Hi, we've got a new job: a small 24 V servo motor with a built-in holding brake, 10,000 a year. The customer builds handling axes for one large manufacturer and sits through price talks with them every year, so they won't touch their brackets or cabinet for us. Their plate has a 30 H7 bore, 3 mm deep, and two M4 threads on a 46 mm circle. ISO 4762 cap screws go in from the motor side. The shaft has to stand out 25 mm and be 8 h6 over the outer 20 mm, with a 3 mm key for their coupling. The body has to stay inside the 40 mm square of that face, except for cable exits on one side, which may stand up 15 mm. We have 110 mm behind the plate and 700 g without leads.

It must give 100 W: 0.32 N m at 3000 rpm all day, and 0.95 N m for a second when accelerating. That's at 40 C, on an aluminium plate of 200 x 200 x 6. Their amplifier gives 7 A rms, or 22 A for a second. It reads 2500 lines, an index and three commutation tracks, all differential, and supplies 5 V. The shaft sees 76 N sideways, 20 mm out from the face, and 39 N pushing in. With the power off the brake holds the full rated torque. It has to let go when hot and at 10% under 24 V, on no more than 0.5 A. IP40 is enough, but a few machines will want a shaft seal added.

Power leads get torn in the field, and a fitter should be able to change one without opening the motor itself. On our side, remember we're a small-motor shop: the winders are plain spindle machines, we have no needle winder, and I can't spare people to thread coils by hand.

The designer's answer:

The hard part is length. A plain motor with an encoder fits 110 mm easily; the brake is what crowds it. The other fixed points are 0.32 N m at 314 rad/s, which is 100 W, and a side load of 76 N acting 20 mm in front of the face.

**Finding room for the brake**

The obvious layout is motor, bearing shield, bought brake, encoder. A closed brake of this torque is about 30 mm long, and the shield in front of it takes some 8 more. My own brake, from its fixed plate to the encoder's land, takes 19.4 mm, so the bought one would make the body 96 - 19.4 + 38 = 114.6 mm. That is too long, unless I shorten the stator and lose torque.

So the rear bearing housing is also the brake's magnet body. It is pressed and sintered from soft magnetic iron powder. The coil lies in a groove 11.7 mm deep, and the rear bearing sits inside that ring, within the same length. The body ends at 96 mm.

The brake is spring-applied. Six springs of 1.9 N/mm, pressed in by 4.3 mm, give 49 N. The friction disc bears on a ring of 12.7 mm mean radius. With one working face and a poor friction value of 0.28 it would hold 0.28 x 49 x 0.0127 = 0.17 N m, which fails. With a face on each side it holds 0.35 N m, and 0.50 N m at the lining's normal 0.4. The disc floats on a square hub keyed to the shaft. Three spacers, picked in 0.02 mm grades, set the air gap to 0.2 mm. The coil has 72 ohm, so it draws 0.33 A.

**A stator we can wind**

Twelve teeth and eight poles suit a short motor, since each coil sits on one tooth and its end turns stay low. A one-piece stator ring needs a needle to travel between finished coils. At the tightest row that lane is 0.33 mm wide, and we have no needle winder anyway. I split the stator into twelve single teeth. Each is a bonded stack of 100 sheets of 0.35 mm electrical steel, wound on a spindle in the open and then closed into a ring. The yokes key into each other.

Each tooth takes twelve turns of 0.75 mm wire, and four coils in series make a phase of 0.16 ohm. I estimate 0.052 N m per ampere rms with warm magnets. That gives 0.32 / 0.052 = 6.2 A rated and 0.95 / 0.052 = 18.3 A at peak, say 19 A with some saturation. At 3000 rpm the back voltage is 0.052 / 3 x 314 = 5.4 V a phase, or 9.4 V between lines, and a 24 V bridge can give about 17 V. Copper loss with a hot winding is 3 x 6.2² x 0.22 = 25 W. That is 14 A/mm² in the wire, which is high. It depends on the stator being bonded into an aluminium housing and on the customer's plate.

All 24 coil ends go straight into a ring-shaped connection board behind the stator. Its 19.9 mm bore lets the 19.3 mm rotor through, so rotor and brake go in from the rear as one unit.

**Rotor, shaft and bearings**

Cogging repeats every 15 degrees with 12 slots and 8 poles, so two rows of magnets offset by 7.5 degrees largely cancel it. Both rows use the same sintered core, with its poles set half the offset from the keyway; turning the second core end for end gives the step. Glass tape holds the magnets and leaves a running gap of 0.35 mm. Brass rings at both ends take the balancing cuts.

The bearings stand 62.3 mm apart. The side load puts 76 x 88.3 / 62.3 = 108 N on the front one, a 6900, and 32 N on the rear one, a 696. The C45 shaft sees its highest bending stress where the 8 mm part ends, 17 mm from the load: 76 x 17 / 50.3 = 26 MPa. The step to 9 mm behind the front bearing sees the same. The rear bearing locates the shaft, because brake and encoder are both at that end. The front one slides against a wave washer of 30 N. The rear outer ring is bonded in, and a snap ring backs it up. With 39 N on the shaft plus the washer, the bond carries 69 N over 236 mm², or 0.3 MPa.

**A square case with screw heads in its corners**

The M4 heads need two corners of the body, so these are grooved over the whole length behind the flange and a straight key reaches the screws. The grooves clear a 7 mm head by 0.26 mm and leave 1.2 mm of wall to the 36 mm bore. A die-cast housing with 1 degree of draft would lose 1.0 mm a side over 58 mm, which would leave only 0.2 mm of that wall at one end. An extrusion has no draft, and the grooves and case-screw holes come with the section. It can come out 0.3 mm over size, though, and paint adds 0.05 mm a side, so a 40 mm section could reach 40.4 mm. The outside is therefore 39.5 mm, which leaves 1.75 mm of wall beside the bore.

The flange and the encoder cover are short and full of detail, so at 10,000 a year they are die-cast in A380; the flange is turned on all its fits. Two M3 x 65 screws clamp flange, housing and rear housing together. An O-ring sits at each end of the stator housing. The flange has an empty seat, 17 mm across and 3.5 mm deep, for a 9 x 17 lip seal.

**Encoder and leads**

The encoder is a bought hollow-shaft unit rated to 120 C. It stands 1.2 mm clear of the warm brake body on two slotted spring tabs, which let us trim the commutation. Its cable leaves through a small plate on a ramp of the cover. The ramp also gives the plate's screws enough metal to end blind.

If the power cores were soldered to the stator, a torn lead would mean a strip-down. Instead the phases end in a plug on a header that stands in a window of the housing. The brake has its own plug through the same window, into a socket on its coil, and earth goes to a lug on bare metal. One moulded hood covers all three.

**Putting it together**

The brake is built poles up: coil, springs, armature, spacers and loose disc. The rotor is then lowered in, so its hub enters the disc in plain sight. The rear bearing, snap ring and brake plate follow. This unit goes into the wound stator from the rear, guided by a rod in the shaft's end hole. Then come front bearing, flange, case screws, encoder, cover and leads. To change a power lead, the fitter takes out four hood screws and the earth screw and pulls two plugs.

**Check against the brief**

- Face, shaft and key: met. Pilot 30 h7, 2.5 high; two 4.5 mm holes on 46 mm; shaft standing out 25, 8 h6 over the outer 22; key 3 x 3 x 15. Not shown for knurled screw heads: at 7.22 mm they leave 0.15 mm in the grooves before paint and extrusion tolerance, so the grooves need a limit of their own.
- 40 mm square: met, 39.9 mm at most with paint. Cable exits: met at the hood, 10.4 mm of 15, but missed at the encoder: the outlet is 10.8 mm high and its cable needs more room above that to bend, while 10.8 + 6 is already 16.8 mm. The outlet must send the cable out level and sideways, since the hood stands in front and crossing it takes 10.4 + 6 = 16.4 mm; its height on the ramp has to be worked out.
- Length: met, 96 mm of 110.
- Mass: about 600 g by estimate, to be weighed.
- 0.32 N m continuous: to be tested. I expect about 90 C at the case and 120 C in the class B winding, and only on the stated plate. That case burns a hand, so the housing carries the hot-surface sign on its cable side, and the instructions must call for a guard, open to the air, wherever the motor can be touched.
- 0.95 N m for a second: to be tested. At 3000 rpm the resistive drop alone takes line voltage to nearly 17 V, so full peak torque at full speed is doubtful. The speed it holds to has to be worked out with the inductance; if that is too low, the teeth need eleven turns, at about 6.7 and 21 A.
- Amplifier current: 6.2 and 19 A by estimate, to be tested. The plugs take 20 A for a second, but the amplifier gives 22 A and the cabinet stays as it is. Phase plug, header and power plug must take 22 A for a second; whether such a phase plug and header fit the window and the hood, and such a power plug the cabinet's lead, has to be worked out.
- Encoder signals and supply: met, 2500 lines, index and three commutation tracks through a line driver, on 5 V.
- Shaft loads: met for strength, since even three times 26 MPa for notches is 78, and C45 stands about 250 in rotating bending; bearing life at full load is to be tested.
- Brake holding: not shown. It is 0.35 N m at the low friction value, and 0.33 N m with worn lining and warm springs, but springs 0.3 mm short take that to 0.31. The six must be made to a load, at least 45 N at the worn gap when warm.
- Brake current: met, 0.33 A of 0.5 at 24 V.
- Hot release at 21.6 V: to be tested. I estimate 84 N of pull at the new gap, but only 53 N against 47 N of spring force once the gap has worn to 0.3 mm. That margin is thin, so the springs need an upper load limit too, set from the measured pull.
- IP40: to be tested. The O-ring seats leave a lip of only 0.48 mm at the corner grooves, and whether it survives turning has to be tried.
- Optional shaft seal: the seat is there, but a seal no wider than 3.5 mm has to be found, and its drag counted. Power lead change: met, five screws and two plugs.
- Winding without needle or hand threading: met, each tooth is wound singly on a spindle.

One question is open: with the brake on, the shaft can still turn 1.6 degrees, from the disc's play on its hub and the armature's play on the spacers. The customer must tell us whether the axes can stand that; if not, both fits must be closer.

The model that follows doesn't have these yet, and all four hold up its release:

- encoder cable out level and sideways
- plugs and header that take 22 A for a second
- lower and upper load limits for the brake springs
- a size limit for the corner grooves

design.py (build123d, millimetres) builds the pieces and their assembly, and ends with product, the parts list, where each made piece names the folder of its shop programs. Its other words: bodies: what moves as one, the first standing still; joins: how the copies of a body hold; joints: a tree, each at 0 in the pose drawn; after: joints that move first; flexible: thin and springy; stops: copies that meet at the end of a range; springs: their two ends; cables: drawn only; order: each copy with the way it comes from, and how far; show: about six seconds of the product at work; stands: false if it is held, hung or bolted down; mounted: what a wall, door or bench holds; in_place: wound, tied or threaded where it sits; carries: the load of its use; yearly: how many are made in a year; spec: the ratings, loads, sizes and flows of such a product; drives: what moves each axis; tools: tool points with their payload. Part 1 of 2:

FILE: design.py
"""Brushless servo motor with holding brake: 40 mm frame, 100 W, 24 V, 0.32 N m at 3000 rpm.

Round pieces are built along Z, which points out of the shaft end; their X runs across the motor and their Y up.
A size named ..._Z is a place along the axis, measured from the mounting face.
"""
import math

from build123d import *


# ---- Frame section
FRAME = 39.5  # stays inside 40 with 0.3 of extrusion tolerance and 0.05 of paint a side
HALF = FRAME / 2
CORNER_CHAMFER = 1
GROOVE_WALL = 12.5  # two corners are grooved for the heads of the M4 mounting screws, ISO 4762
GROOVE_ROOT = 14.7
GROOVE_CHAMFER = 0.6
EDGE_R = 0.4
LEAD_IN = 0.3
BORE = 36  # H7, for the stator and both spigots
SPIGOT_D = BORE - 0.04  # f7

# ---- Front flange: the usual 40 mm servo face, pilot 30 h7 and two holes for M4 on PCD 46
FLANGE_T = 6
PILOT_D, PILOT_H = 30, 2.5
BOLT_CIRCLE = 46
MOUNT_HOLE, MOUNT_MOUTH, MOUNT_ANGLE = 4.5, 4.9, 135
CASE_HOLE, CASE_ANGLE = 3.3, 45
CASE_CBORE_D, CASE_CBORE_DEPTH = 5.8, 3.6
SEAL_SEAT_D, SEAL_SEAT_Z = 17, -1  # takes the optional 9 x 17 lip seal
LIP_BORE, LIP_Z = 15, -2.2
FLANGE_END_Z = -9
RELIEF_OD, RELIEF_ID, RELIEF_Z = 32, 26, -3  # cored ring between hub and spigot
FLANGE_DRAFT, RELIEF_DRAFT = 1, 5

# ---- Stator housing
HOUSING_L = 58
HOUSING_END_Z = -FLANGE_T - HOUSING_L
EXTRUDED_BORE = 35  # what is left of it is the stator's shoulder
FRONT_SEAT_DEPTH = 3.5
ORING_CORD, ORING_SEAT_D, ORING_SEAT_W = 1, 37.5, 1.3
WINDOW_X, WINDOW_Z, WINDOW_W, WINDOW_L, WINDOW_R = 0.6, -56.4, 7, 10, 1.75  # for the phase header and the brake plug
EARTH_X, EARTH_Z = 6.3, -59.8
BLIND_TAP, BLIND_DRILL = 4.2, 5.4  # depths of the blind M2 holes
SIGN_X, SIGN_Z, SIGN_R, SIGN_T = 3, -18, 9, 0.1  # hot-surface sign, on the side where the cables may stand up

# ---- Bearings: bore, outside, width, outside of the inner ring, bore of the outer ring with its seals
FRONT_BEARING = (10, 22, 6, 13.8, 14.4)  # 6900-2RS, slides against the wave washer
REAR_BEARING = (6, 15, 5, 8.9, 9.4)  # 696-ZZ, locates the shaft
SEAT_PLAY = 0.01  # H6: the front outer ring slides
BOND_PLAY = 0.02  # the rear outer ring slides in and is bonded against its shoulder, so the end play is the bearing's own
FRONT_SEAT_D, REAR_SEAT_D = FRONT_BEARING[1] + SEAT_PLAY, REAR_BEARING[1] + BOND_PLAY
FRONT_BEARING_Z, REAR_BEARING_Z = -9, -70.8  # their rear faces
WAVE_OD, WAVE_ID, WAVE_T, WAVE_FREE, WAVES = 21.5, 17.5, 0.25, 1.6, 3  # fitted in 0.8
WAVE_H = 1.1  # drawn between its free and its fitted height
# Snap ring SB 15: it has no lugs, and bears on the outer ring alone
CIRCLIP_T, CIRCLIP_W, CIRCLIP_GAP, CIRCLIP_GROOVE_D, CIRCLIP_GROOVE_W = 1, 1.3, 2.5, 15.5, 1.1

# ---- Stator: 12 single teeth, each stacked, insulated and wound in the open, then closed into a ring
# 12 turns a tooth, four coils in series a phase, star: 0.16 ohm a phase, 0.052 N m/A with the magnets at 80 C
# The rating holds on a 200 x 200 x 6 aluminium plate at 40 C: the case then reaches about 90 C, the class B winding 120 C
TEETH, FIRST_TOOTH = 12, 75
TOOTH_PITCH = 360 / TEETH
SHEETS, SHEET_T = 100, 0.35  # in each tooth
STACK = SHEETS * SHEET_T
STACK_Z = -12.5
STATOR_OD, STATOR_BORE = BORE - 0.05, 20  # bonded into the warmed housing
TOOTH_W, TIP_BACK, SLOT_FLOOR, SLOT_MOUTH, SLOT_R = 2.6, 10.6, 16.5, 1.4, 0.3
TONGUE_R, TONGUE_PLAY = 0.35, 0.01  # each tooth's yoke keys into the next
FILM, FILM_PLAY = 0.125, 0.03  # varnish fills the play
LINING = FILM + FILM_PLAY
SEPARATOR_W = 5
INNER_CHEEK_AT, OUTER_CHEEK_AT, CHEEK_T, CHEEK_W = 9.9, 16.4, 0.9, 4
INSULATOR_H, BOARD_STANDOFF = 2.8, 4.1  # the front cheeks stay clear of the sliding bearing; the rear ones hold the board clear of the end turns
INSULATOR_OD = EXTRUDED_BORE - 0.6  # the front cheeks pass the shoulder, whose bore is left as extruded
WIRE_D, WIRE_PITCH, FIRST_ROW, INNER_TURNS, OUTER_TURNS = 0.75, 0.8, 11.2, 7, 5
CROSSOVER = 0.6  # the wire climbs here from the first layer to the second
BOARD_OD, BOARD_ID, BOARD_T = 35.4, 19.9, 1.2  # the rotor goes in through it
BOARD_Z = STACK_Z - STACK - BOARD_STANDOFF - BOARD_T
STAND_OUT = 0.5  # of wire ends and pins beyond the board
COIL_TAIL = BOARD_STANDOFF + BOARD_T + STAND_OUT
COIL_HOLE, TERMINAL_HOLE = 1.1, 1.15

# ---- Connectors under the hood: the power lead is plugged on when the motor is closed
PIN_D, PIN_PITCH, PIN_Y, PIN_TOP, PIN_BEND = 0.9, 2.5, 15.2, 24.15, 0.9
TERMINALS = [(WINDOW_X + k * PIN_PITCH, PIN_Y) for k in (1, 0, -1)]  # U, V, W
HEADER_Z, HEADER_L, HEADER_SKIRT, HEADER_W, HEADER_H = -56.4, 3.2, 1.8, 7.9, 1
LOCK_W, LOCK_T, LOCK_H = 5, 0.6, 3.2  # the header's back wall keys and grips the plug
PHASE_PLUG_W, PHASE_PLUG_H, PHASE_ENTRY = 7.5, 4.8, 3.5
BRAKE_PLUG_Z, BRAKE_PLUG, BRAKE_SOCKET_WALL = -59.9, (3.6, 9.3, 1.8), 0.5
BRAKE_SOCKET_FOOT, BRAKE_SOCKET_TOP = 14.3, 17.7  # it lies inside the spigot, so the brake goes in with no loose lead
PHASE_D, BRAKE_LEAD_D = 1.5, 1  # insulated cores of 0.75 and 0.25 mm2

# ---- Rotor: two rows of eight crowned magnets, offset against cogging, each between the ribs of its own keyed core
POLES, MAGNET_ROWS, SKEW = 8, 2, 7.5
CORE_OD, CORE_SEAT, ROTOR_L = 14, 9, 35
RIB_W, RIB_H = 0.5, 0.35
MAGNET_T, MAGNET_EDGE, MAGNET_ARC = 2.5, 1, 40
MAGNET_L = ROTOR_L / MAGNET_ROWS
WRAP_T = 0.15  # leaves a running gap of 0.35
RING_OD, RING_T = 18.5, 2.2

# ---- Shaft: 8 h6 x 25 with a DIN 6885 key 3 x 3
SHAFT_D, SHAFT_OUT, TIP_CHAMFER = 8, 25, 0.5
SEAL_LAND_D, SEAL_LAND_Z = 9, 3
JOURNAL_Z = -2.6
COLLAR_D = 12
PRESS, BEARING_FIT = 0.03, 0.005  # interference under the rings (js6), and under the bearings (k5)
HUB_PLAY = 0.03  # the sintered cores and hub are keyed and bonded, since a press fit would crack them at the keyway
CORE_BORE, RING_BORE = CORE_SEAT + HUB_PLAY, CORE_SEAT - PRESS
TAIL_D = 5.98  # the rear bearing slides over the encoder's seat to its own
KEY_W, KEY_L, KEYWAY_DEPTH, KEY_ANGLE = 3, 15, 1.8, 20
HUB_KEY_W, HUB_KEY_L, HUB_KEYWAY_DEPTH = 2, 6, 1.2
SHAFT_END_Z = -87.7
END_TAP, END_DRILL = 7, 9  # M3 in both ends

# ---- Brake: 6 springs x 8.2 N, two faces at R 12.7: 0.50 N m at the lining's friction of 0.4, 0.35 at 0.28, and still 0.32 if the springs are then 0.3 short
# The coil (1100 turns of 0.16, 72 ohm) opens it when hot and at 21.6 V, from the new gap of 0.2 to the worn one of 0.3
POLE_Z, AIR_GAP = -59.3, 0.2
COIL_GROOVE_OD, COIL_GROOVE_ID, COIL_GROOVE_DEPTH = 28, 20.4, 11.7
POTTING, BRAKE_COIL_H = 0.1, 11.4
POLE_BORE, RACE_RELIEF_D, RACE_RELIEF_DEPTH = 9.6, 13, 0.4  # the shoulder bears on the outer ring alone
SOCKET_SLOT_W, SOCKET_SLOT_DEPTH = 4.8, 2.1
NOTCH_W, NOTCH_FLOOR, NOTCH_R = 8, 14, 1  # armature and plate clear the header's pins and the coil's socket
ARMATURE_OD, ARMATURE_ID, ARMATURE_T = 35.4, POLE_BORE, 1.8
DISC_OD, DISC_T, DISC_RING_ID, DISC_RECESS = 27.4, 1.8, 23.4, 0.15  # only the outer ring bears
PLATE_OD, PLATE_ID, PLATE_T = 35.6, 20, 1.4
DISC_BOSS_D = PLATE_ID - 0.6  # fills the plate's bore, and keeps the lining's dust from the magnets
SPACERS, SPACER_CIRCLE, SPACER_ANGLE, SPACER_OD, SPACER_ID = 3, 31.2, 30, 3.2, 2.1
SPACER_L = AIR_GAP + ARMATURE_T + DISC_T  # made in grades 0.02 apart, and picked to suit the measured armature and disc
GUIDE_W, GUIDE_RELIEF = SPACER_OD + 0.12, 0.2
SPRING_CIRCLE, SPRINGS, SPRING_POCKET_D, SPRING_POCKET_DEPTH = 32, 6, 2.6, 9
SPRING_OD, SPRING_WIRE, SPRING_COILS, SPRING_FREE = 2.4, 0.4, 17, 13.5
SPRING_L = SPRING_POCKET_DEPTH + AIR_GAP
HUB_AF, HUB_R, HUB_BORE, HUB_L, HUB_Z = 12, 1, 8, 6.8, -56.8
DISC_AF, DISC_LEAD_IN = HUB_AF + 0.1, 0.5  # the disc floats on the hub; with the guides' play the braked shaft has 1.6 degrees of backlash

# ---- Rear housing: end shield and the brake's magnet body in one
REAR_T = 5
REAR_Z = HOUSING_END_Z - REAR_T
LAND_Z, LAND_D, LAND_LOBE_R = -73.5, 35.1, 2.5  # carries the encoder and centres the cover
CLAMP_CIRCLE, CLAMP_ANGLE, CLAMP_TAP, CLAMP_DRILL, LOBE_BLEND = 38, 53, 3.5, 4.7, 1.5

# ---- Encoder: bought hollow-shaft unit; it stands clear of the warm land on two slotted spring tabs, which screws clamp flat
ENCODER_D, ENCODER_H, ENCODER_BODY, ENCODER_BOARD = 31.75, 18.8, 1.2, 13.8
TAB_T, TAB_W, TAB_H, TAB_GAP, TAB_ROOT, TAB_SLOT = 0.3, 5, 9, 0.3, 2, 3.1
ENCODER_HUB_D, ENCODER_HUB_START, ENCODER_CBORE_D, ENCODER_CBORE_DEPTH, ENCODER_WEB = 10, 0.5, 7.5, 3, 1.2
ENCODER_BORE = 6.01
SOCKET_X, SOCKET_WALL, LEAD_PLUG = -10.4, 0.8, (8, 5, 3)
SLEEVE_OD, SLEEVE_ID = 7.8, 6.1
SLEEVE_L = REAR_BEARING_Z - LAND_Z + ENCODER_HUB_START

# ---- Encoder cover
BODY_L = 96
GASKET_T, GASKET_FITTED = 0.5, 0.4
COVER_Z = REAR_Z - GASKET_FITTED
COVER_L = BODY_L + COVER_Z
COVER_WALL, COVER_BORE = 1.6, 35.6
COVER_LOBE_R, COVER_LOBE_DEPTH = 3.2, 10.5  # ends short of the outlet screw, whose hole stays blind
COVER_DRAFT, CORE_DRAFT, SLIDE_DRAFT = 0.6, 2, 3.5
COVER_SCREWS = [(17.2, 11.7), (-17.2, -11.7)]
COVER_HOLE, COVER_POCKET_W, COVER_POCKET_DEPTH = 3, 5.8, 3
RAMP_X, RAMP_W, RAMP_H, RAMP_ANGLE, RAMP_EDGE_R = 3, 25.5, 6.5, 20, 0.5
PORT_W, PORT_L, PORT_BACK = 7.9, 11.4, 0.4

# ---- Encoder outlet
OUTLET_ALONG = 10.7  # from the top of the ramp
OUTLET_L, OUTLET_W, OUTLET_T, OUTLET_R, OUTLET_EDGE_R = 15, 21, 4.8, 2.2, 0.3
PAD_L, PAD_W, PAD_H, PAD_R, PAD_DRAFT = 10, 15, 2, 1.5, 5
OUTLET_SCREWS = [(-5, -8), (5, 8)]
DIMPLE_D, DIMPLE_DEPTH = 1.4, 0.4  # in the two corners without a screw
ENCODER_CABLE_D = 6
GROMMET_L, GROMMET_W, GROMMET_FITTED, GROMMET_H = 11, 14, 3.3, 3.8

# ---- Power hood
HOOD_X = 2.5
HOOD_L, HOOD_W, HOOD_H = 20, 26, 10.4
HOOD_SIDE_L, HOOD_NOSE_W, HOOD_SHOULDER, HOOD_TOP_W = 14.7, 14, 6.6, 17
HOOD_SCREWS = [(along, across) for across in (-10.5, 10.5) for along in (3.3, 12.6)]
HOOD_POCKET_W, HOOD_SEAT = 4.7, 7
POWER_CABLE_D, POWER_CABLE_H = 7, 4.6
HOOD_WALL, HOOD_ROOF, HOOD_ROOM_W = 1.6, 1.3, 13
CORING_Y, CORING_L, CORING_W, CORING_H = 9.9, 4, 3, 5.6
SEAL_WEB, SEAL_T, SEAL_FITTED, SEAL_BLOCK = 0.8, 1, 0.8, 2.6
FERRULE_WALL, FERRULE_L = 0.5, 2
JACKET_GRIP = 0.35  # both grommets are so much tighter a side than their cables
MOULD_DRAFT, PIN_DRAFT = 1, 0.6
LUG_T, LUG_TILT, LUG_TURN, LUG_NECK, LUG_BARREL = 0.75, 30, -3, 2.4, 3.5

# ---- Screws
M2_TAP_DRILL, M25_TAP_DRILL, M3_TAP_DRILL, M2_CLEAR, M2_CSK = 1.6, 2.05, 2.5, 2.3, 3.9
CASE_SCREW_L, COVER_SCREW_L, HOOD_SCREW_L, OUTLET_SCREW_L, BRAKE_SCREW_L, SHORT_SCREW_L, END_SCREW_L = 65, 28, 10, 8, 8, 3, 6
BRAKE_TAP, BRAKE_DRILL = 4, 5.2

UP = (Align.CENTER, Align.CENTER, Align.MIN)
DOWN = (Align.CENTER, Align.CENTER, Align.MAX)


def polar(radius, angle):
    return radius * math.cos(math.radians(angle)), radius * math.sin(math.radians(angle))


def circle_of(diameter, count, first):
    return [polar(diameter / 2, first + k * 360 / count) for k in range(count)]


MOUNT_HOLES = circle_of(BOLT_CIRCLE, 2, MOUNT_ANGLE)
CASE_SCREWS = circle_of(BOLT_CIRCLE, 2, CASE_ANGLE)
CLAMP_SCREWS = circle_of(CLAMP_CIRCLE, 2, CLAMP_ANGLE)
SPACER_SPOTS = circle_of(SPACER_CIRCLE, SPACERS, SPACER_ANGLE)
SPRING_SPOTS = circle_of(SPRING_CIRCLE, SPRINGS, 0)
HOOD_HOLES = [(HOOD_X + across, along - HOUSING_L) for along, across in HOOD_SCREWS]
EARTH_HOLE = (EARTH_X, EARTH_Z + FLANGE_T)

# The outlet's seat on the cover: its x runs down the ramp
DOWN_RAMP = Vector(0, 0, 1).rotate(Axis.X, RAMP_ANGLE)
RAMP = Plane(Vector(RAMP_X, HALF + RAMP_H, -COVER_L) + DOWN_RAMP * OUTLET_ALONG, DOWN_RAMP, Vector(0, 1, 0).rotate(Axis.X, RAMP_ANGLE))

# Steps of the shaft from the tip back: diameter, and the place where the step ends
SHAFT_STEPS = [
    (SHAFT_D, SEAL_LAND_Z),
    (SEAL_LAND_D, JOURNAL_Z),
    (FRONT_BEARING[0] + BEARING_FIT, FRONT_BEARING_Z),
    (COLLAR_D, STACK_Z + RING_T),
    (CORE_SEAT, HUB_Z + HUB_L),
    (HUB_BORE - HUB_PLAY, REAR_BEARING_Z + REAR_BEARING[2]),
    (REAR_BEARING[0] + BEARING_FIT, REAR_BEARING_Z),
    (TAIL_D, SHAFT_END_Z),
]
# The keyways inside the motor, for the two cores and for the hub: the seat's diameter, and the place of the key's middle
INNER_KEYWAYS = [(CORE_SEAT, STACK_Z - MAGNET_L), (HUB_BORE, HUB_Z + HUB_L / 2)]


# ---------------------------------------------------------------- Outlines and features that pieces share
def frame_corners(grooved=True):
    """Corners of the motor's section, anticlockwise."""
    near = HALF - CORNER_CHAMFER
    half = [(HALF, near), (near, HALF)]
    if grooved:
        side = [(GROOVE_CHAMFER - GROOVE_WALL, HALF), (-GROOVE_WALL, HALF - GROOVE_CHAMFER), (-GROOVE_WALL, GROOVE_ROOT)]
    else:
        side = [(-near, HALF)]
    half += side + [(-y, -x) for x, y in reversed(side)]
    return half + [(-x, -y) for x, y in half]


def frame_outline(grooved=True):
    with BuildSketch() as outline:
        Polygon(*frame_corners(grooved), align=None)
        fillet(outline.vertices(), EDGE_R)
    return outline.sketch


def lobed_outline(diameter, lobe_r):
    """A circle with a lobe at each encoder clamp."""
    with BuildSketch() as outline:
        Circle(diameter / 2)
        with Locations(*CLAMP_SCREWS):
            Circle(lobe_r)
        necks = [v for v in outline.vertices() if abs(math.hypot(v.X, v.Y) - diameter / 2) < 0.01 and abs(v.Y) > 1]
        fillet(necks, LOBE_BLEND)
    return outline.sketch


def slot_side(inset=0.0):
    """Half a slot, beside a tooth that lies along X: the lip at its mouth, the corners under the tip and at the floor, and the floor's end."""
    c, s = polar(1, TOOTH_PITCH / 2)
    back, flank, floor = TIP_BACK + inset, TOOTH_W / 2 + inset, SLOT_FLOOR - inset
    lip = (TIP_BACK * s - SLOT_MOUTH / 2) / c
    short = FILM_PLAY if inset else 0
    return [(back, lip), (back, flank), ((floor - flank * s) / c, flank), (floor * c + short * s, floor * s - short * c)]


def lead_notch():
    with BuildSketch() as notch:
        with Locations((WINDOW_X, NOTCH_FLOOR)):
            RectangleRounded(NOTCH_W, HALF, NOTCH_R, align=(Align.CENTER, Align.MIN))
    return notch.sketch


def keyed_bore(bore, seat):
    """A bore with the keyway for an inner key, toward +Y."""
    with BuildSketch() as outline:
        Circle(bore / 2)
        Rectangle(HUB_KEY_W, seat / 2 + HUB_KEY_W / 2, align=(Align.CENTER, Align.MIN))
    return outline.sketch


def coil_legs():
    """Each straight of a coil in winding order: how far out along the tooth, and how far beside its middle."""
    first = TOOTH_W / 2 + LINING + WIRE_PITCH / 2
    turns = [(row, first) for row in range(INNER_TURNS)] + [(row, first + WIRE_PITCH) for row in range(OUTER_TURNS, 0, -1)]
    return [(FIRST_ROW + row * WIRE_PITCH, side * beside) for row, beside in turns for side in (-1, 1)]


def coil_turning_points():
    """The height at which each straight ends and the wire turns over the tooth."""
    return [0 if k % 2 == 0 else -STACK - CROSSOVER * (k == 2 * INNER_TURNS - 1) for k in range(len(coil_legs()) - 1)]


def coil_ends(tooth):
    """Where the start and the finish of a tooth's coil pass through the board."""
    ends = [Vector(*coil_legs()[k]).rotate(Axis.Z, FIRST_TOOTH + tooth * TOOTH_PITCH) for k in (0, -1)]
    return [(end.X, end.Y) for end in ends]


def shaft_outline():
    """Radius and place of each corner of the shaft, from the tip to the rear end, with a lead-in at every seat."""
    points = [(SHAFT_D / 2 - TIP_CHAMFER, SHAFT_OUT), (SHAFT_D / 2, SHAFT_OUT - TIP_CHAMFER)]
    for (d, z), (next_d, _) in zip(SHAFT_STEPS, SHAFT_STEPS[1:]):
        edge = LEAD_IN / 2 if {COLLAR_D, HUB_BORE - HUB_PLAY} & {d, next_d} else LEAD_IN
        if next_d > d:
            points += [(d / 2, z), (next_d / 2 - edge, z), (next_d / 2, z - edge)]
        elif next_d == TAIL_D:
            points += [(d / 2, z + edge), (next_d / 2, z)]
        else:
            points += [(d / 2, z + edge), (d / 2 - edge, z), (next_d / 2, z)]
    end_r = SHAFT_STEPS[-1][0] / 2
    return points + [(end_r, SHAFT_END_Z + LEAD_IN), (end_r - LEAD_IN, SHAFT_END_Z)]


def blind_thread(d, tap_drill, tapped, drilled):
    """A tapped blind hole from z = 0 down, to be subtracted."""
    with BuildPart() as hole:
        Cylinder(d / 2, tapped, align=DOWN)
        Cylinder(tap_drill / 2, drilled, align=DOWN)
    return hole.part


def tube(outside, bore, length, edge=0.0):
    """A plain ring that stands on z = 0."""
    with BuildPart() as ring:
        with BuildSketch():
            Circle(outside / 2)
            Circle(bore / 2, mode=Mode.SUBTRACT)
        extrude(amount=length)
        if edge:
            chamfer(ring.edges().filter_by(GeomType.CIRCLE), edge)
    return ring.part


def rims(part, *wanted):
    """The circular edges about Z with the given diameters and heights."""
    return [e for e in part.edges().filter_by(GeomType.CIRCLE) for d, z in wanted
            if abs(e.radius - d / 2) < 0.001 and (e.arc_center - Vector(0, 0, z)).length < 0.001]


# ---------------------------------------------------------------- Case
def flange_relief():
    with BuildPart() as relief:
        with BuildSketch(Plane.XZ) as section:
            with Locations(((RELIEF_OD + RELIEF_ID) / 4, FLANGE_END_Z)):
                Trapezoid((RELIEF_OD - RELIEF_ID) / 2, RELIEF_Z - FLANGE_END_Z, 90 - RELIEF_DRAFT, align=(Align.CENTER, Align.MIN))
            fillet(section.vertices().group_by(Axis.Y)[-1], 0.8)
        revolve(axis=Axis.Z)
    return relief.part


def make_front_flange():
    """Origin: the middle of the mounting face."""
    with BuildPart() as flange:
        with BuildSketch(Plane.XY.offset(-FLANGE_T)):
            add(frame_outline(grooved=False))
        extrude(amount=FLANGE_T, taper=FLANGE_DRAFT)
        Cylinder(PILOT_D / 2, PILOT_H, align=UP)
        Cylinder(SPIGOT_D / 2, -FLANGE_END_Z, align=DOWN)
        add(flange_relief(), mode=Mode.SUBTRACT)
        Hole(LIP_BORE / 2)
        with Locations((0, 0, SEAL_SEAT_Z)):
            Cylinder(SEAL_SEAT_D / 2, PILOT_H - SEAL_SEAT_Z, align=UP, mode=Mode.SUBTRACT)
        with Locations((0, 0, LIP_Z)):
            Cylinder(FRONT_SEAT_D / 2, LIP_Z - FLANGE_END_Z, align=DOWN, mode=Mode.SUBTRACT)
        chamfer(rims(flange, (PILOT_D, PILOT_H), (SEAL_SEAT_D, PILOT_H), (SPIGOT_D, FLANGE_END_Z), (FRONT_SEAT_D, FLANGE_END_Z)), LEAD_IN)
        with Locations(*MOUNT_HOLES):
            CounterSinkHole(MOUNT_HOLE / 2, MOUNT_MOUTH / 2, counter_sink_angle=90)
        with Locations(*CASE_SCREWS):
            CounterBoreHole(CASE_HOLE / 2, CASE_CBORE_D / 2, CASE_CBORE_DEPTH)
    return flange.part


def make_stator_housing():
    """Origin: the middle of the front end."""
    with BuildPart() as housing:
        with BuildSketch():
            add(frame_outline())
            Circle(EXTRUDED_BORE / 2, mode=Mode.SUBTRACT)
            with Locations(*CASE_SCREWS):
                Circle(CASE_HOLE / 2, mode=Mode.SUBTRACT)
        extrude(amount=-HOUSING_L)
        Cylinder(BORE / 2, FRONT_SEAT_DEPTH, align=DOWN, mode=Mode.SUBTRACT)
        Cylinder(ORING_SEAT_D / 2, ORING_SEAT_W, align=DOWN, mode=Mode.SUBTRACT)
        with Locations((0, 0, -HOUSING_L)):
            Cylinder(BORE / 2, STACK_Z - HOUSING_END_Z, align=UP, mode=Mode.SUBTRACT)
            Cylinder(ORING_SEAT_D / 2, ORING_SEAT_W, align=UP, mode=Mode.SUBTRACT)
        chamfer(rims(housing, (BORE, -ORING_SEAT_W), (BORE, ORING_SEAT_W - HOUSING_L)), LEAD_IN)
        top = Plane.ZX.offset(HALF)
        with BuildSketch(top):
            with Locations((WINDOW_Z + FLANGE_T, WINDOW_X)):
                RectangleRounded(WINDOW_L, WINDOW_W, WINDOW_R)
            with Locations(*[(z, x) for x, z in HOOD_HOLES[:2] + [EARTH_HOLE]]):
                Circle(2 / 2)  # M2 through the wall
        extrude(amount=-HALF / 2, mode=Mode.SUBTRACT)
        with Locations(*[top.location * Pos(z, x) for x, z in HOOD_HOLES[2:]]):
            add(blind_thread(2, M2_TAP_DRILL, BLIND_TAP, BLIND_DRILL), mode=Mode.SUBTRACT)
    return housing.part


def land_outline():
    return lobed_outline(LAND_D, LAND_LOBE_R)


def make_rear_housing():
    """Origin: the middle of the brake's pole face."""
    back, shoulder = LAND_Z - POLE_Z, REAR_BEARING_Z + REAR_BEARING[2] - LAND_Z
    with BuildPart() as rear:
        with BuildSketch(Plane.XY.offset(REAR_Z - POLE_Z)):
            add(frame_outline())
        extrude(amount=REAR_T)
        with BuildSketch(Plane.XY.offset(back)):
            add(land_outline())
        extrude(amount=REAR_Z - LAND_Z)
        Cylinder(SPIGOT_D / 2, POLE_Z - HOUSING_END_Z, align=DOWN)
        with BuildSketch():
            Circle(COIL_GROOVE_OD / 2)
            Circle(COIL_GROOVE_ID / 2, mode=Mode.SUBTRACT)
        extrude(amount=-COIL_GROOVE_DEPTH, mode=Mode.SUBTRACT)
        Hole(POLE_BORE / 2)
        with Locations((0, 0, back)):
            Cylinder(REAR_SEAT_D / 2, shoulder, align=UP, mode=Mode.SUBTRACT)
            Cylinder(RACE_RELIEF_D / 2, shoulder + RACE_RELIEF_DEPTH, align=UP, mode=Mode.SUBTRACT)
        with Locations((0, 0, REAR_BEARING_Z - POLE_Z)):
            Cylinder(CIRCLIP_GROOVE_D / 2, CIRCLIP_GROOVE_W, align=DOWN, mode=Mode.SUBTRACT)
        chamfer(rims(rear, (SPIGOT_D, 0), (REAR_SEAT_D, back)), LEAD_IN)
        with Locations((0, (COIL_GROOVE_OD + BORE) / 4)):
            Box(SOCKET_SLOT_W, BORE - COIL_GROOVE_OD, SOCKET_SLOT_DEPTH, align=DOWN, mode=Mode.SUBTRACT)
        with Locations(*SPRING_SPOTS):
            Hole(SPRING_POCKET_D / 2, SPRING_POCKET_DEPTH)
        with Locations(*SPACER_SPOTS):
            add(blind_thread(2, M2_TAP_DRILL, BRAKE_TAP, BRAKE_DRILL), mode=Mode.SUBTRACT)
        with Locations(*CASE_SCREWS):
            Hole(3 / 2)  # M3
        with Locations(*COVER_SCREWS):
            Hole(2.5 / 2)  # M2.5
        with Locations(*[Location((x, y, back), (180, 0, 0)) for x, y in CLAMP_SCREWS]):
            add(blind_thread(2, M2_TAP_DRILL, CLAMP_TAP, CLAMP_DRILL), mode=Mode.SUBTRACT)
    return rear.part


def cover_outside():
    """The cover's outer body: shell, ramp and screw pockets."""
    with BuildPart() as body:
        extrude(frame_outline(), amount=-COVER_L, taper=COVER_DRAFT)
        with BuildPart() as ramp:
            foot = HALF - 1
            with BuildSketch(Plane.XY):
                with Locations((RAMP_X, foot)):
                    Trapezoid(RAMP_W, RAMP_H + 2, 90 - SLIDE_DRAFT / 2, align=(Align.CENTER, Align.MIN))
            extrude(amount=-COVER_L)
            split(bisect_by=RAMP, keep=Keep.BOTTOM)
            fillet([e for e in ramp.faces().filter_by(RAMP).edges() if abs(e.center().X - RAMP_X) > 1], RAMP_EDGE_R)
        with BuildSketch(Plane.XY.offset(-COVER_L)):
            with Locations(*[(math.copysign(HALF, x), y) for x, y in COVER_SCREWS]):
                SlotCenterToCenter(2 * (HALF - COVER_SCREWS[0][0]), COVER_POCKET_W)
        extrude(amount=COVER_POCKET_DEPTH, taper=SLIDE_DRAFT, mode=Mode.SUBTRACT)
    return body.part


def cover_room():
    with BuildPart() as room:
        extrude(lobed_outline(COVER_BORE, COVER_LOBE_R), amount=-COVER_LOBE_DEPTH, taper=CORE_DRAFT)
        with BuildSketch():
            Circle(COVER_BORE / 2 - 0.1)
        extrude(amount=COVER_WALL - COVER_L, taper=CORE_DRAFT)
        fillet(room.edges().group_by(Axis.Z)[0], 1)
    return room.part


def cover_port():
    with BuildPart() as port:
        with BuildSketch(Plane.ZX.offset(RAMP.origin.Y + 2)):
            with Locations((RAMP.origin.Z - PORT_BACK, RAMP_X)):
                SlotOverall(PORT_L, PORT_W, rotation=90)
        extrude(amount=-2 * RAMP_H, taper=SLIDE_DRAFT)
    return port.part


def make_encoder_cover():
    """Origin: the middle of the open end."""
    with BuildPart() as cover:
        add(cover_outside())
        add(cover_room(), mode=Mode.SUBTRACT)
        add(cover_port(), mode=Mode.SUBTRACT)
        with Locations(*COVER_SCREWS):
            Hole(COVER_HOLE / 2)
        with Locations(*[RAMP.location * Pos(spot) for spot in OUTLET_SCREWS]):
            add(blind_thread(2, M2_TAP_DRILL, BLIND_TAP, BLIND_DRILL), mode=Mode.SUBTRACT)
    return cover.part


def make_cover_gasket():
    with BuildPart() as gasket:
        with BuildSketch():
            add(frame_outline())
            add(lobed_outline(COVER_BORE, COVER_LOBE_R), mode=Mode.SUBTRACT)
            with Locations(*COVER_SCREWS):
                Circle(COVER_HOLE / 2, mode=Mode.SUBTRACT)
        extrude(amount=GASKET_T)
    return gasket.part


# ---------------------------------------------------------------- Cable outlets
def hood_outside():
    """The hood's outer body, with its sloping shoulders and screw pockets."""
    with BuildPart() as body:
        with BuildSketch():
            side = [(0, HOOD_W / 2), (HOOD_SIDE_L, HOOD_W / 2), (HOOD_L, HOOD_NOSE_W / 2)]
            Polygon(*[(x, -y) for x, y in side], *side[::-1], align=None)
        extrude(amount=HOOD_H, taper=MOULD_DRAFT)
        with BuildSketch(Plane.YZ):
            side = [(HOOD_W / 2, 0), (HOOD_W / 2, HOOD_SHOULDER), (HOOD_TOP_W / 2, HOOD_H)]
            Polygon(*side, *[(-y, z) for y, z in side[::-1]], align=None)
        extrude(amount=HOOD_L, mode=Mode.INTERSECT)
        with BuildSketch(Plane.XY.offset(HOOD_H)):
            with Locations(*[(x, math.copysign(HOOD_W / 2, y)) for x, y in HOOD_SCREWS]):
                SlotCenterToCenter(HOOD_W - 2 * abs(HOOD_SCREWS[0][1]), HOOD_POCKET_W, rotation=90)
        extrude(amount=HOOD_SEAT - HOOD_H, taper=MOULD_DRAFT, mode=Mode.SUBTRACT)
    return body.part


def hood_seal_outline():
    """The rebate in the hood's underside: it runs under the rear and side walls."""
    with BuildSketch() as outline:
        with Locations((HOOD_L - HOOD_WALL, 0)):
            RectangleRounded(HOOD_L - 2 * HOOD_WALL + SEAL_WEB, HOOD_ROOM_W + 2 * SEAL_WEB, 1, align=(Align.MAX, Align.CENTER))
    return outline.sketch


def hood_chamber():
    with BuildPart() as chamber:
        with BuildSketch():
            with Locations((HOOD_L / 2, 0)):
                RectangleRounded(HOOD_L - 2 * HOOD_WALL, HOOD_ROOM_W, 1)
        extrude(amount=HOOD_H - HOOD_ROOF, taper=MOULD_DRAFT)
        fillet(chamber.edges().group_by(Axis.Z)[-1], 0.5)
    return chamber.part


def hood_room():
    """All that is cored from below: chamber, rebate, screw holes, and a pocket in each shoulder."""
    with BuildPart() as room:
        add(hood_chamber())
        extrude(hood_seal_outline(), amount=SEAL_FITTED, taper=MOULD_DRAFT)
        with BuildSketch():
            with Locations(*[((HOOD_SCREWS[0][0] + HOOD_SCREWS[1][0]) / 2, side * CORING_Y) for side in (-1, 1)]):
                RectangleRounded(CORING_L, CORING_W, 0.8)
        extrude(amount=CORING_H, taper=MOULD_DRAFT)
        with BuildSketch():
            with Locations(*HOOD_SCREWS):
                Circle(M2_CLEAR / 2 + 0.05)
        extrude(amount=HOOD_SEAT, taper=PIN_DRAFT)
    return room.part


def make_power_hood():
    """Origin: the middle of the rear lower edge; X points to the shaft end."""
    with BuildPart() as hood:
        add(hood_outside())
        add(hood_room(), mode=Mode.SUBTRACT)
        with BuildSketch(Plane.YZ.offset(HOOD_L)):
            with Locations((0, POWER_CABLE_H)):
                Circle(POWER_CABLE_D / 2 + 0.1)
        extrude(amount=-2 * HOOD_WALL, mode=Mode.SUBTRACT)
    return hood.part


def make_hood_seal():
    """Gasket frame and cable grommet in one, drawn free: the hood squeezes it on the housing and round the jacket."""
    block_x = HOOD_L - HOOD_WALL - SEAL_BLOCK
    with BuildPart() as seal:
        add(hood_chamber())
        split(bisect_by=Plane((block_x, 0, SEAL_FITTED), z_dir=Vector(1, 0, 0).rotate(Axis.Y, MOULD_DRAFT)))
        split(bisect_by=Plane.XY.offset(SEAL_FITTED))
        with BuildSketch(Plane.XY.offset(SEAL_FITTED)):
            add(hood_seal_outline())
            with Locations((block_x, 0)):
                RectangleRounded(block_x - HOOD_WALL - 0.6, HOOD_ROOM_W - 1.2, 0.6, align=(Align.MAX, Align.CENTER), mode=Mode.SUBTRACT)
        extrude(amount=-SEAL_T)
        with BuildSketch(Plane.YZ):
            with Locations((0, POWER_CABLE_H)):
                Circle(POWER_CABLE_D / 2 - JACKET_GRIP)
        extrude(amount=HOOD_L, mode=Mode.SUBTRACT)
    return seal.part


def grommet_outline():
    with BuildSketch() as outline:
        SlotOverall(GROMMET_W, GROMMET_L, rotation=90)
    return outline.sketch


def outlet_outside():
    with BuildPart() as body:
        with BuildSketch():
            RectangleRounded(OUTLET_L, OUTLET_W, OUTLET_R)
        extrude(amount=OUTLET_T, taper=MOULD_DRAFT)
        fillet(body.edges().group_by(Axis.Z)[-1], OUTLET_EDGE_R)
        with BuildSketch(Plane.XY.offset(OUTLET_T)):
            RectangleRounded(PAD_L, PAD_W, PAD_R)
        extrude(amount=PAD_H, taper=PAD_DRAFT)
        fillet(body.edges().group_by(Axis.Z)[-1], OUTLET_EDGE_R)
        with Locations(*[(side * x, y, OUTLET_T) for x, y in OUTLET_SCREWS for side in (-1, 1)]):
            Cone(M2_CSK / 2, M2_CSK / 2 + 0.1, PAD_H, align=UP, mode=Mode.SUBTRACT)
        with Locations(*[(x, y, OUTLET_T) for x, y in OUTLET_SCREWS]):
            Cone(M2_CLEAR / 2, M2_CSK / 2, (M2_CSK - M2_CLEAR) / 2, align=DOWN, mode=Mode.SUBTRACT)
        with Locations(*[(-x, y, OUTLET_T) for x, y in OUTLET_SCREWS]):
            Cone(DIMPLE_D / 2 - DIMPLE_DEPTH / 2, DIMPLE_D / 2, DIMPLE_DEPTH, align=DOWN, mode=Mode.SUBTRACT)
    return body.part


def make_encoder_outlet():
    """Origin: the middle of its seat; X runs down the ramp."""
    with BuildPart() as outlet:
        add(outlet_outside())
        extrude(grommet_outline(), amount=GROMMET_FITTED, taper=MOULD_DRAFT, mode=Mode.SUBTRACT)
        with BuildSketch():
            with Locations(*[(-x, y) for x, y in OUTLET_SCREWS]):
                Circle(1.2)  # cores out the two plain corners
        extrude(amount=GROMMET_FITTED, taper=MOULD_DRAFT, mode=Mode.SUBTRACT)
        Hole(ENCODER_CABLE_D / 2 + 0.1)
        with Locations(*OUTLET_SCREWS):
            Hole(M2_CLEAR / 2)
    return outlet.part


def make_outlet_grommet():
    """Drawn free: the outlet squeezes it on the ramp and round the jacket."""
    with BuildPart() as grommet:
        extrude(grommet_outline(), amount=GROMMET_H, taper=MOULD_DRAFT)
        Hole(ENCODER_CABLE_D / 2 - JACKET_GRIP)
    return grommet.part


# ---------------------------------------------------------------- Stator
def make_stator_sheet():
    """One tooth with its share of the yoke. Origin: on the motor's axis; the tooth lies along X."""
    side = slot_side()
    mouth = Vector(STATOR_BORE / 2 - 1, -SLOT_MOUTH / 2).rotate(Axis.Z, TOOTH_PITCH / 2)
    half = [(mouth.X, mouth.Y), *side, polar(BORE, TOOTH_PITCH / 2)]
    joint_r = (SLOT_FLOOR + STATOR_OD / 2) / 2
    with BuildPart() as sheet:
        with BuildSketch() as outline:
            Polygon(*[(u, -v) for u, v in half], *half[::-1], align=None)
            fillet([v for v in outline.vertices() if abs(abs(v.Y) - TOOTH_W / 2) < 0.001], SLOT_R)
            Circle(STATOR_OD / 2, mode=Mode.INTERSECT)
            Circle(STATOR_BORE / 2, mode=Mode.SUBTRACT)
            with Locations(polar(joint_r, TOOTH_PITCH / 2)):
                Circle(TONGUE_R)
            with Locations(polar(joint_r, -TOOTH_PITCH / 2)):
                Circle(TONGUE_R + TONGUE_PLAY, mode=Mode.SUBTRACT)
        extrude(amount=SHEET_T)
    return sheet.part


def make_slot_liner():
    """Lines one flank of a tooth, its tip and its yoke. Origin: on the motor's axis, in the middle of the stack."""
    outer, inner = slot_side(FILM_PLAY), slot_side(LINING)
    with BuildPart() as liner:
        with BuildSketch():
            with BuildLine():
                FilletPolyline(*outer, radius=SLOT_R)
                FilletPolyline(*inner, radius=SLOT_R - FILM)
                Line(outer[0], inner[0])
                Line(outer[-1], inner[-1])
            make_face()
        extrude(amount=STACK / 2, both=True)
    return liner.part


def make_phase_separator():
    with BuildPart() as separator:
        with BuildSketch():
            RectangleRounded(SEPARATOR_W, STACK, 0.5)
        extrude(amount=FILM)
    return separator.part


def tooth_cap(height, outside=STATOR_OD):
    """A round saddle over a tooth's end, between two cheeks that keep the coil on it. Origin: on the motor's axis."""
    saddle_r = TOOTH_W / 2 + LINING
    with BuildPart() as cap:
        with BuildSketch(Plane.YZ.offset(INNER_CHEEK_AT + CHEEK_T / 2)):
            Circle(saddle_r)
            Rectangle(2 * saddle_r, saddle_r, align=(Align.CENTER, Align.MAX), mode=Mode.SUBTRACT)
        extrude(amount=OUTER_CHEEK_AT - INNER_CHEEK_AT)
        with BuildSketch():
            with Locations(*[(start + CHEEK_T / 2, 0) for start in (INNER_CHEEK_AT, OUTER_CHEEK_AT)]):
                Rectangle(CHEEK_T, CHEEK_W)
            Circle(outside / 2, mode=Mode.INTERSECT)
        extrude(amount=height, taper=PIN_DRAFT)
    return cap.part


def make_end_insulator():
    return tooth_cap(INSULATOR_H, INSULATOR_OD)


def make_lead_insulator():
    return tooth_cap(BOARD_STANDOFF)


def make_coil():
    """Twelve turns in two layers. Origin: on the motor's axis at the front of the stack; the tooth lies along X."""
    legs, ends = coil_legs(), coil_turning_points()
    heights = [-STACK - COIL_TAIL, *ends, -STACK - COIL_TAIL]
    with BuildPart() as coil:
        with BuildLine() as wire:
            for leg, start, end in zip(legs, heights, heights[1:]):
                Line((*leg, start), (*leg, end))
            for leg, next_leg, z in zip(legs, legs[1:], ends):
                TangentArc((*leg, z), (*next_leg, z), tangent=(0, 0, 1 if z == 0 else -1))
        with BuildSketch(Plane.XY.offset(heights[0])):
            with Locations(legs[0]):
                Circle(WIRE_D / 2)
        sweep(path=wire.wire())
    return coil.part


def make_connection_board():
    with BuildPart() as board:
        with BuildSketch():
            Circle(BOARD_OD / 2)
            Circle(BOARD_ID / 2, mode=Mode.SUBTRACT)
            with Locations(*[end for tooth in range(TEETH) for end in coil_ends(tooth)]):
                Circle(COIL_HOLE / 2, mode=Mode.SUBTRACT)
            with Locations(*TERMINALS):
                Circle(TERMINAL_HOLE / 2, mode=Mode.SUBTRACT)
        extrude(amount=BOARD_T)
    return board.part


# ---------------------------------------------------------------- Connectors under the hood
def make_phase_header():
    """Three bent pins in a body that stands in the window. Origin: on the housing's top, at the middle pin; Y points up."""
    tail = BOARD_Z + BOARD_T + STAND_OUT - HEADER_Z
    with BuildPart(mode=Mode.PRIVATE) as pin:
        with BuildLine() as way_up:
            FilletPolyline((0, PIN_Y - HALF, tail), (0, PIN_Y - HALF, 0), (0, PIN_TOP - HALF, 0), radius=PIN_BEND)
        with BuildSketch(Plane.XY.offset(tail)):
            with Locations((0, PIN_Y - HALF)):
                Circle(PIN_D / 2)
        sweep(path=way_up.wire())
    with BuildPart() as header:
        Box(WINDOW_W - 0.2, HEADER_SKIRT, HEADER_L, align=(Align.CENTER, Align.MAX, Align.CENTER))
        Box(HEADER_W, HEADER_H, HEADER_L, align=(Align.CENTER, Align.MIN, Align.CENTER))
        with Locations((0, 0, -HEADER_L / 2)):
            Box(LOCK_W, HEADER_H + LOCK_H, LOCK_T, align=(Align.CENTER, Align.MIN, Align.MAX))
        with GridLocations(PIN_PITCH, 0, len(TERMINALS), 1):
            add(pin.part)
    return header.part


def make_phase_plug():
    """The cores enter from +Z; two ribs take the header's back wall between them. Origin: the middle of its underside."""
    with BuildPart() as plug:
        Box(PHASE_PLUG_W, PHASE_PLUG_H, HEADER_L, align=(Align.CENTER, Align.MIN, Align.CENTER))
        with Locations(*[(side * (LOCK_W + PHASE_PLUG_W + 0.2) / 4, 0, -HEADER_L / 2) for side in (-1, 1)]):
            Box((PHASE_PLUG_W - LOCK_W - 0.2) / 2, LOCK_H, LOCK_T, align=(Align.CENTER, Align.MIN, Align.MAX))
        with BuildSketch(Plane.ZX):
            with GridLocations(0, PIN_PITCH, 1, len(TERMINALS)):
                Circle(PIN_D / 2)
        extrude(amount=PHASE_ENTRY, mode=Mode.SUBTRACT)
        with BuildSketch(Plane.XY.offset(HEADER_L / 2)):
            with Locations((0, PHASE_ENTRY)):
                with GridLocations(PIN_PITCH, 0, len(TERMINALS), 1):
                    Circle(PHASE_D / 2 + 0.05)
        extrude(amount=-HEADER_L / 2 - PIN_D, mode=Mode.SUBTRACT)
    return plug.part


def make_brake_plug():
    """Two ways, with a key rib. Origin: the middle of its nose; the cores leave toward +Y."""
    width, length, thickness = BRAKE_PLUG
    with BuildPart() as plug:
        Box(width, length, thickness, align=(Align.CENTER, Align.MIN, Align.CENTER))
        with Locations((0, 0, -thickness / 2)):
            Box(1, length / 2, BRAKE_SOCKET_WALL, align=(Align.CENTER, Align.MIN, Align.MAX))
    return plug.part


# ---------------------------------------------------------------- Rotor
def make_shaft():
    """Origin: in the plane of the mounting face; all keyways face +Y."""
    with BuildPart() as shaft:
        with BuildSketch(Plane.XZ):
            Polygon((0, SHAFT_END_Z), *shaft_outline()[::-1], (0, SHAFT_OUT), align=None)
        revolve(axis=Axis.Z)
        with BuildSketch(Plane.ZX.offset(SHAFT_D / 2 - KEYWAY_DEPTH)):
            with Locations((SHAFT_OUT, 0)):
                SlotOverall(2 * KEY_L, KEY_W)
        extrude(amount=KEY_W, mode=Mode.SUBTRACT)
        for seat, z in INNER_KEYWAYS:
            with BuildSketch(Plane.ZX.offset(seat / 2 - HUB_KEYWAY_DEPTH)):
                with Locations((z, 0)):
                    SlotOverall(HUB_KEY_L, HUB_KEY_W)
            extrude(amount=HUB_KEY_W, mode=Mode.SUBTRACT)
        with Locations(Pos(0, 0, SHAFT_OUT), Location((0, 0, SHAFT_END_Z), (180, 0, 0))):
            add(blind_thread(3, M3_TAP_DRILL, END_TAP, END_DRILL), mode=Mode.SUBTRACT)
    return shaft.part


def core_outline():
    """The poles lie half the skew from the keyway, so a second core, turned end for end, gives the offset of the rows."""
    with BuildSketch() as outline:
        Circle(CORE_OD / 2)
        with PolarLocations(CORE_OD / 2, POLES, SKEW / 2 + 180 / POLES):
            Rectangle(2 * RIB_H, RIB_W)
    return outline.sketch


def make_rotor_core():
    with BuildPart() as core:
        extrude(core_outline(), amount=MAGNET_L)
        with Locations(Pos(0, 0, MAGNET_L), Rot(180, 0, 0)):
            CounterSinkHole(CORE_BORE / 2, CORE_BORE / 2 + LEAD_IN, counter_sink_angle=90)
        extrude(keyed_bore(CORE_SEAT, CORE_SEAT), amount=MAGNET_L, mode=Mode.SUBTRACT)
    return core.part


def make_balance_ring():
    return tube(RING_OD, RING_BORE, RING_T, LEAD_IN)


def make_magnet():
    """Origin: on the rotor's axis; the pole lies along X."""
    seat, side = CORE_OD / 2, MAGNET_ARC / 2
    with BuildPart() as magnet:
        with BuildSketch():
            with BuildLine():
                back = CenterArc((0, 0), seat, -side, MAGNET_ARC)
                crown = ThreePointArc(polar(seat + MAGNET_EDGE, -side), (seat + MAGNET_T, 0), polar(seat + MAGNET_EDGE, side))
                Line(back @ 0, crown @ 0)
                Line(back @ 1, crown @ 1)
            make_face()
        extrude(amount=MAGNET_L, dir=(0, 0, 1))
    return magnet.part


def make_magnet_wrap():
    return tube(CORE_OD + 2 * (MAGNET_T + WRAP_T), CORE_OD + 2 * MAGNET_T, ROTOR_L)


def make_key(width, length, square_end=False):
    """A parallel key that lies on the XZ plane, from z = 0 back."""
    with BuildPart() as key:
        with BuildSketch(Plane.ZX):
            with Locations((-length / 2, 0)):
                SlotOverall(length, width)
            if square_end:
                Rectangle(width, width, align=(Align.MAX, Align.CENTER))
        extrude(amount=width)
        chamfer(key.edges().group_by(Axis.Y)[-1], 0.2)
    return key.part


def make_encoder_sleeve():
    return tube(SLEEVE_OD, SLEEVE_ID, SLEEVE_L)


# ---------------------------------------------------------------- Brake
def hub_outline(across_flats=HUB_AF):
    with BuildSketch() as outline:
        RectangleRounded(across_flats, across_flats, HUB_R, rotation=45)
    return outline.sketch


def make_brake_hub():
    with BuildPart() as hub:
        extrude(hub_outline(), amount=HUB_L)
        chamfer(hub.edges().group_by(Axis.Z)[0], LEAD_IN)
        extrude(keyed_bore(HUB_BORE, HUB_BORE), amount=HUB_L, mode=Mode.SUBTRACT)
    return hub.part


def make_friction_disc():
    """Origin: the middle of the face that bears on the armature. The boss has a lead-in for the hub."""
    with BuildPart() as disc:
        Cylinder(DISC_OD / 2, DISC_T, align=UP)
        with Locations((0, 0, 0), (0, 0, DISC_T)):
            Cylinder(DISC_RING_ID / 2, 2 * DISC_RECESS, mode=Mode.SUBTRACT)
        with Locations((0, 0, DISC_RECESS)):
            Cylinder(DISC_BOSS_D / 2, DISC_T + PLATE_T - DISC_RECESS, align=UP)
        extrude(hub_outline(DISC_AF), amount=DISC_T + PLATE_T, mode=Mode.SUBTRACT)
        chamfer(disc.faces().sort_by(Axis.Z)[-1].inner_wires()[0].edges(), DISC_LEAD_IN)
    return disc.part


def make_armature():
    """Three of its notches slide on the spacers and pass the braking torque to them."""
    with BuildPart() as armature:
        with BuildSketch():
            Circle(ARMATURE_OD / 2)
            Circle(ARMATURE_ID / 2, mode=Mode.SUBTRACT)
            with PolarLocations(ARMATURE_OD / 2, SPACERS, SPACER_ANGLE):
                SlotCenterToCenter(ARMATURE_OD - SPACER_CIRCLE + 2 * GUIDE_RELIEF, GUIDE_W, mode=Mode.SUBTRACT)
            add(lead_notch(), mode=Mode.SUBTRACT)
        extrude(amount=ARMATURE_T)
    return armature.part


def plate_outline():
    with BuildSketch() as outline:
        Circle(PLATE_OD / 2)
        Circle(PLATE_ID / 2, mode=Mode.SUBTRACT)
        add(lead_notch(), mode=Mode.SUBTRACT)
    return outline.sketch


def make_brake_plate():
    with BuildPart() as plate:
        extrude(plate_outline(), amount=PLATE_T)
        with Locations(*[(x, y, PLATE_T) for x, y in SPACER_SPOTS]):
            CounterSinkHole(M2_CLEAR / 2, M2_CSK / 2, counter_sink_angle=90)
    return plate.part


def make_plate_insulator():
    """Covers the plate where it faces the board's solder joints"""
    with BuildPart() as film:
        extrude(plate_outline(), amount=FILM)
    return film.part


def make_brake_spacer():
    return tube(SPACER_OD, SPACER_ID, SPACER_L)


def make_brake_spring():
    return tube(SPRING_OD, SPRING_OD - 2 * SPRING_WIRE, SPRING_L)


def make_brake_coil():
    """The winding, and the socket that is moulded on it and points to +Y. Origin: the middle of its rear face."""
    width, _, thickness = BRAKE_PLUG
    middle = BRAKE_PLUG_Z - POLE_Z + COIL_GROOVE_DEPTH
    with BuildPart() as coil:
        add(tube(COIL_GROOVE_OD - 2 * POTTING, COIL_GROOVE_ID + 2 * POTTING, BRAKE_COIL_H, LEAD_IN))
        with Locations((0, BRAKE_SOCKET_FOOT, middle)):
            Box(width + 2 * BRAKE_SOCKET_WALL, BRAKE_SOCKET_TOP - BRAKE_SOCKET_FOOT, thickness + 2 * BRAKE_SOCKET_WALL, align=(Align.CENTER, Align.MIN, Align.CENTER))
        with Locations((0, BRAKE_SOCKET_FOOT, BRAKE_COIL_H)):
            Box(width, 1.5, 1.5, align=(Align.CENTER, Align.MAX, Align.MAX))
        with Locations((0, BRAKE_SOCKET_FOOT + BRAKE_SOCKET_WALL, middle)):
            add(make_brake_plug(), mode=Mode.SUBTRACT)
    return coil.part

# ---------------------------------------------------------------- Encoder
def encoder_tab():
    """A leaf that runs down the encoder's side to a slotted foot. Origin: on the motor's axis, on the land; it lies along X."""
    leaf = ENCODER_D / 2 + TAB_GAP
    with BuildPart() as tab:
        with BuildSketch():
            with Locations((CLAMP_CIRCLE / 2, 0)):
                Circle(TAB_W / 2)
                Rectangle(CLAMP_CIRCLE / 2 - leaf, TAB_W, align=(Align.MAX, Align.CENTER))
                SlotOverall(TAB_SLOT, M2_CLEAR, rotation=90, mode=Mode.SUBTRACT)
        extrude(amount=-TAB_T)
        with Locations((leaf, 0, 0)):
            Box(TAB_T, TAB_W, TAB_H, align=(Align.MIN, Align.CENTER, Align.MAX))
        with Locations((leaf, 0, -TAB_H)):
            Box(1, TAB_W, TAB_ROOT, align=(Align.MAX, Align.CENTER, Align.MIN))
    return tab.part


def make_encoder_case():
    """Body, spring tabs, and the board with its line driver and socket. Origin: the middle of the land."""
    width, depth, height = LEAD_PLUG
    with BuildPart() as case:
        with Locations((0, 0, -ENCODER_BOARD)):
            Cylinder(ENCODER_D / 2, ENCODER_BOARD - ENCODER_BODY, align=UP)
        with PolarLocations(0, len(CLAMP_SCREWS), CLAMP_ANGLE):
            add(encoder_tab())
        Hole(ENCODER_HUB_D / 2 + 0.05)
        with Locations((-3, 10, -ENCODER_BOARD)):
            Box(10, 4, 1.6, align=DOWN)
        with Locations((SOCKET_X, 1, -ENCODER_BOARD)):
            Box(width + 2 * SOCKET_WALL, depth, height + 2 * SOCKET_WALL, align=DOWN)
        with Locations((SOCKET_X, 0, -ENCODER_BOARD - SOCKET_WALL - height / 2)):
            add(make_lead_plug(), mode=Mode.SUBTRACT)
    return case.part


def make_lead_plug():
    """Two rows of seven contacts, with a key rib; it points to +Y."""
    width, depth, height = LEAD_PLUG
    with BuildPart() as plug:
        Box(width, depth, height)
        with Locations((0, 0, -height / 2)):
            Box(1.5, depth, SOCKET_WALL, align=DOWN)
    return plug.part


def make_encoder_hub():
    with BuildPart() as hub:
        with Locations((0, 0, -ENCODER_H)):
            add(tube(ENCODER_HUB_D, CASE_HOLE, ENCODER_H - ENCODER_HUB_START, LEAD_IN))
            Cylinder(ENCODER_CBORE_D / 2, ENCODER_CBORE_DEPTH, align=UP, mode=Mode.SUBTRACT)
        Hole(ENCODER_BORE / 2, ENCODER_H - ENCODER_CBORE_DEPTH - ENCODER_WEB)
        chamfer(rims(hub, (ENCODER_BORE, -ENCODER_HUB_START)), LEAD_IN)
    return hub.part


# ---------------------------------------------------------------- Standard parts
def make_inner_ring(bearing):
    return tube(bearing[3], bearing[0], bearing[2])


def make_outer_ring(bearing):
    with BuildPart() as ring:
        add(tube(bearing[1], bearing[4], bearing[2]))
        chamfer(rims(ring, (bearing[1], 0), (bearing[1], bearing[2])), LEAD_IN)
    return ring.part


def make_wave_washer():
    rise = (WAVE_H - WAVE_T) / 2
    with BuildPart() as washer:
        with BuildLine(mode=Mode.PRIVATE):
            edges = [Spline(*[(*polar(d / 2, a), rise * (1 + math.cos(math.radians(WAVES * a)))) for a in range(0, 360, 15)], periodic=True)
                     for d in (WAVE_ID, WAVE_OD)]
        extrude(Face.make_surface_from_curves(*edges), amount=WAVE_T, dir=(0, 0, 1))
    return washer.part


def make_circlip():
    with BuildPart() as clip:
        with BuildSketch():
            Circle(CIRCLIP_GROOVE_D / 2)
            Circle(CIRCLIP_GROOVE_D / 2 - CIRCLIP_W, mode=Mode.SUBTRACT)
            Rectangle(CIRCLIP_GAP, CIRCLIP_GROOVE_D, align=(Align.CENTER, Align.MIN), mode=Mode.SUBTRACT)
        extrude(amount=CIRCLIP_T)
    return clip.part


def make_o_ring():
    with BuildPart() as ring:
        Torus((BORE + ORING_CORD) / 2, ORING_CORD / 2)
    return ring.part


def shank(d, length):
    with BuildPart() as rod:
        Cylinder(d / 2, length, align=DOWN)
        chamfer(rod.edges().group_by(Axis.Z)[0], 0.12 * d)
    return rod.part


def cross_recess(d):
    with BuildPart() as recess:
        Box(1.1 * d, 0.25 * d, 0.5 * d, align=DOWN)
        Box(0.25 * d, 1.1 * d, 0.5 * d, align=DOWN)
        Cone(0.25 * d, 0.52 * d, 0.5 * d, align=DOWN, mode=Mode.INTERSECT)
    return recess.part


def make_cap_screw(length):
    """ISO 4762 M3."""
    with BuildPart() as screw:
        Cylinder(5.5 / 2, 3, align=UP)
        chamfer(screw.edges().group_by(Axis.Z)[-1], 0.27)
        with BuildSketch(Plane.XY.offset(3)):
            RegularPolygon(2.5 / 2, 6, major_radius=False)
        extrude(amount=-1.65, mode=Mode.SUBTRACT)
        add(shank(3, length))
    return screw.part


def make_pan_screw(d, length):
    """ISO 7045."""
    head = {2: 1.6, 2.5: 2.1}[d]
    with BuildPart() as screw:
        Cylinder(d, head, align=UP)
        fillet(screw.edges().group_by(Axis.Z)[-1], 0.55 * head)
        add(shank(d, length))
        with Locations((0, 0, head)):
            add(cross_recess(d), mode=Mode.SUBTRACT)
    return screw.part


def make_countersunk_screw(length):
    """ISO 7046 M2; origin: the top of the head."""
    with BuildPart() as screw:
        Cone(2 / 2, M2_CSK / 2, M2_CSK / 2 - 1, align=DOWN)
        Cylinder(3.8 / 2, 2, mode=Mode.INTERSECT)
        add(shank(2, length))
        add(cross_recess(2), mode=Mode.SUBTRACT)
    return screw.part


LUG_AXIS = Plane((LUG_NECK, 0, 0), (0, 1, 0), Vector(1, 0, 0).rotate(Axis.Y, -LUG_TILT))


def make_earth_lug():
    with BuildPart() as lug:
        with BuildSketch():
            Circle(4 / 2)
            Rectangle(LUG_NECK, 1.6, align=(Align.MIN, Align.CENTER))
            Circle(2.2 / 2, mode=Mode.SUBTRACT)
        extrude(amount=LUG_T)
        with BuildSketch(LUG_AXIS):
            Rectangle(1.6, LUG_T, align=(Align.CENTER, Align.MIN))
        extrude(amount=1.2)
        with BuildSketch(LUG_AXIS.offset(1)):
            with Locations((0, 1.15)):
                Circle(2.4 / 2)
                Circle(1.5 / 2, mode=Mode.SUBTRACT)
        extrude(amount=LUG_BARREL - 1)
    return lug.part


def make_heat_sign():
    """A triangular label. It lies on z = 0."""
    with BuildPart() as sign:
        with BuildSketch() as outline:
            RegularPolygon(SIGN_R, 3)
            fillet(outline.vertices(), 1)
        extrude(amount=SIGN_T)
    return sign.part


PLUG_PITCH, PLUG_L = 4.14, 22
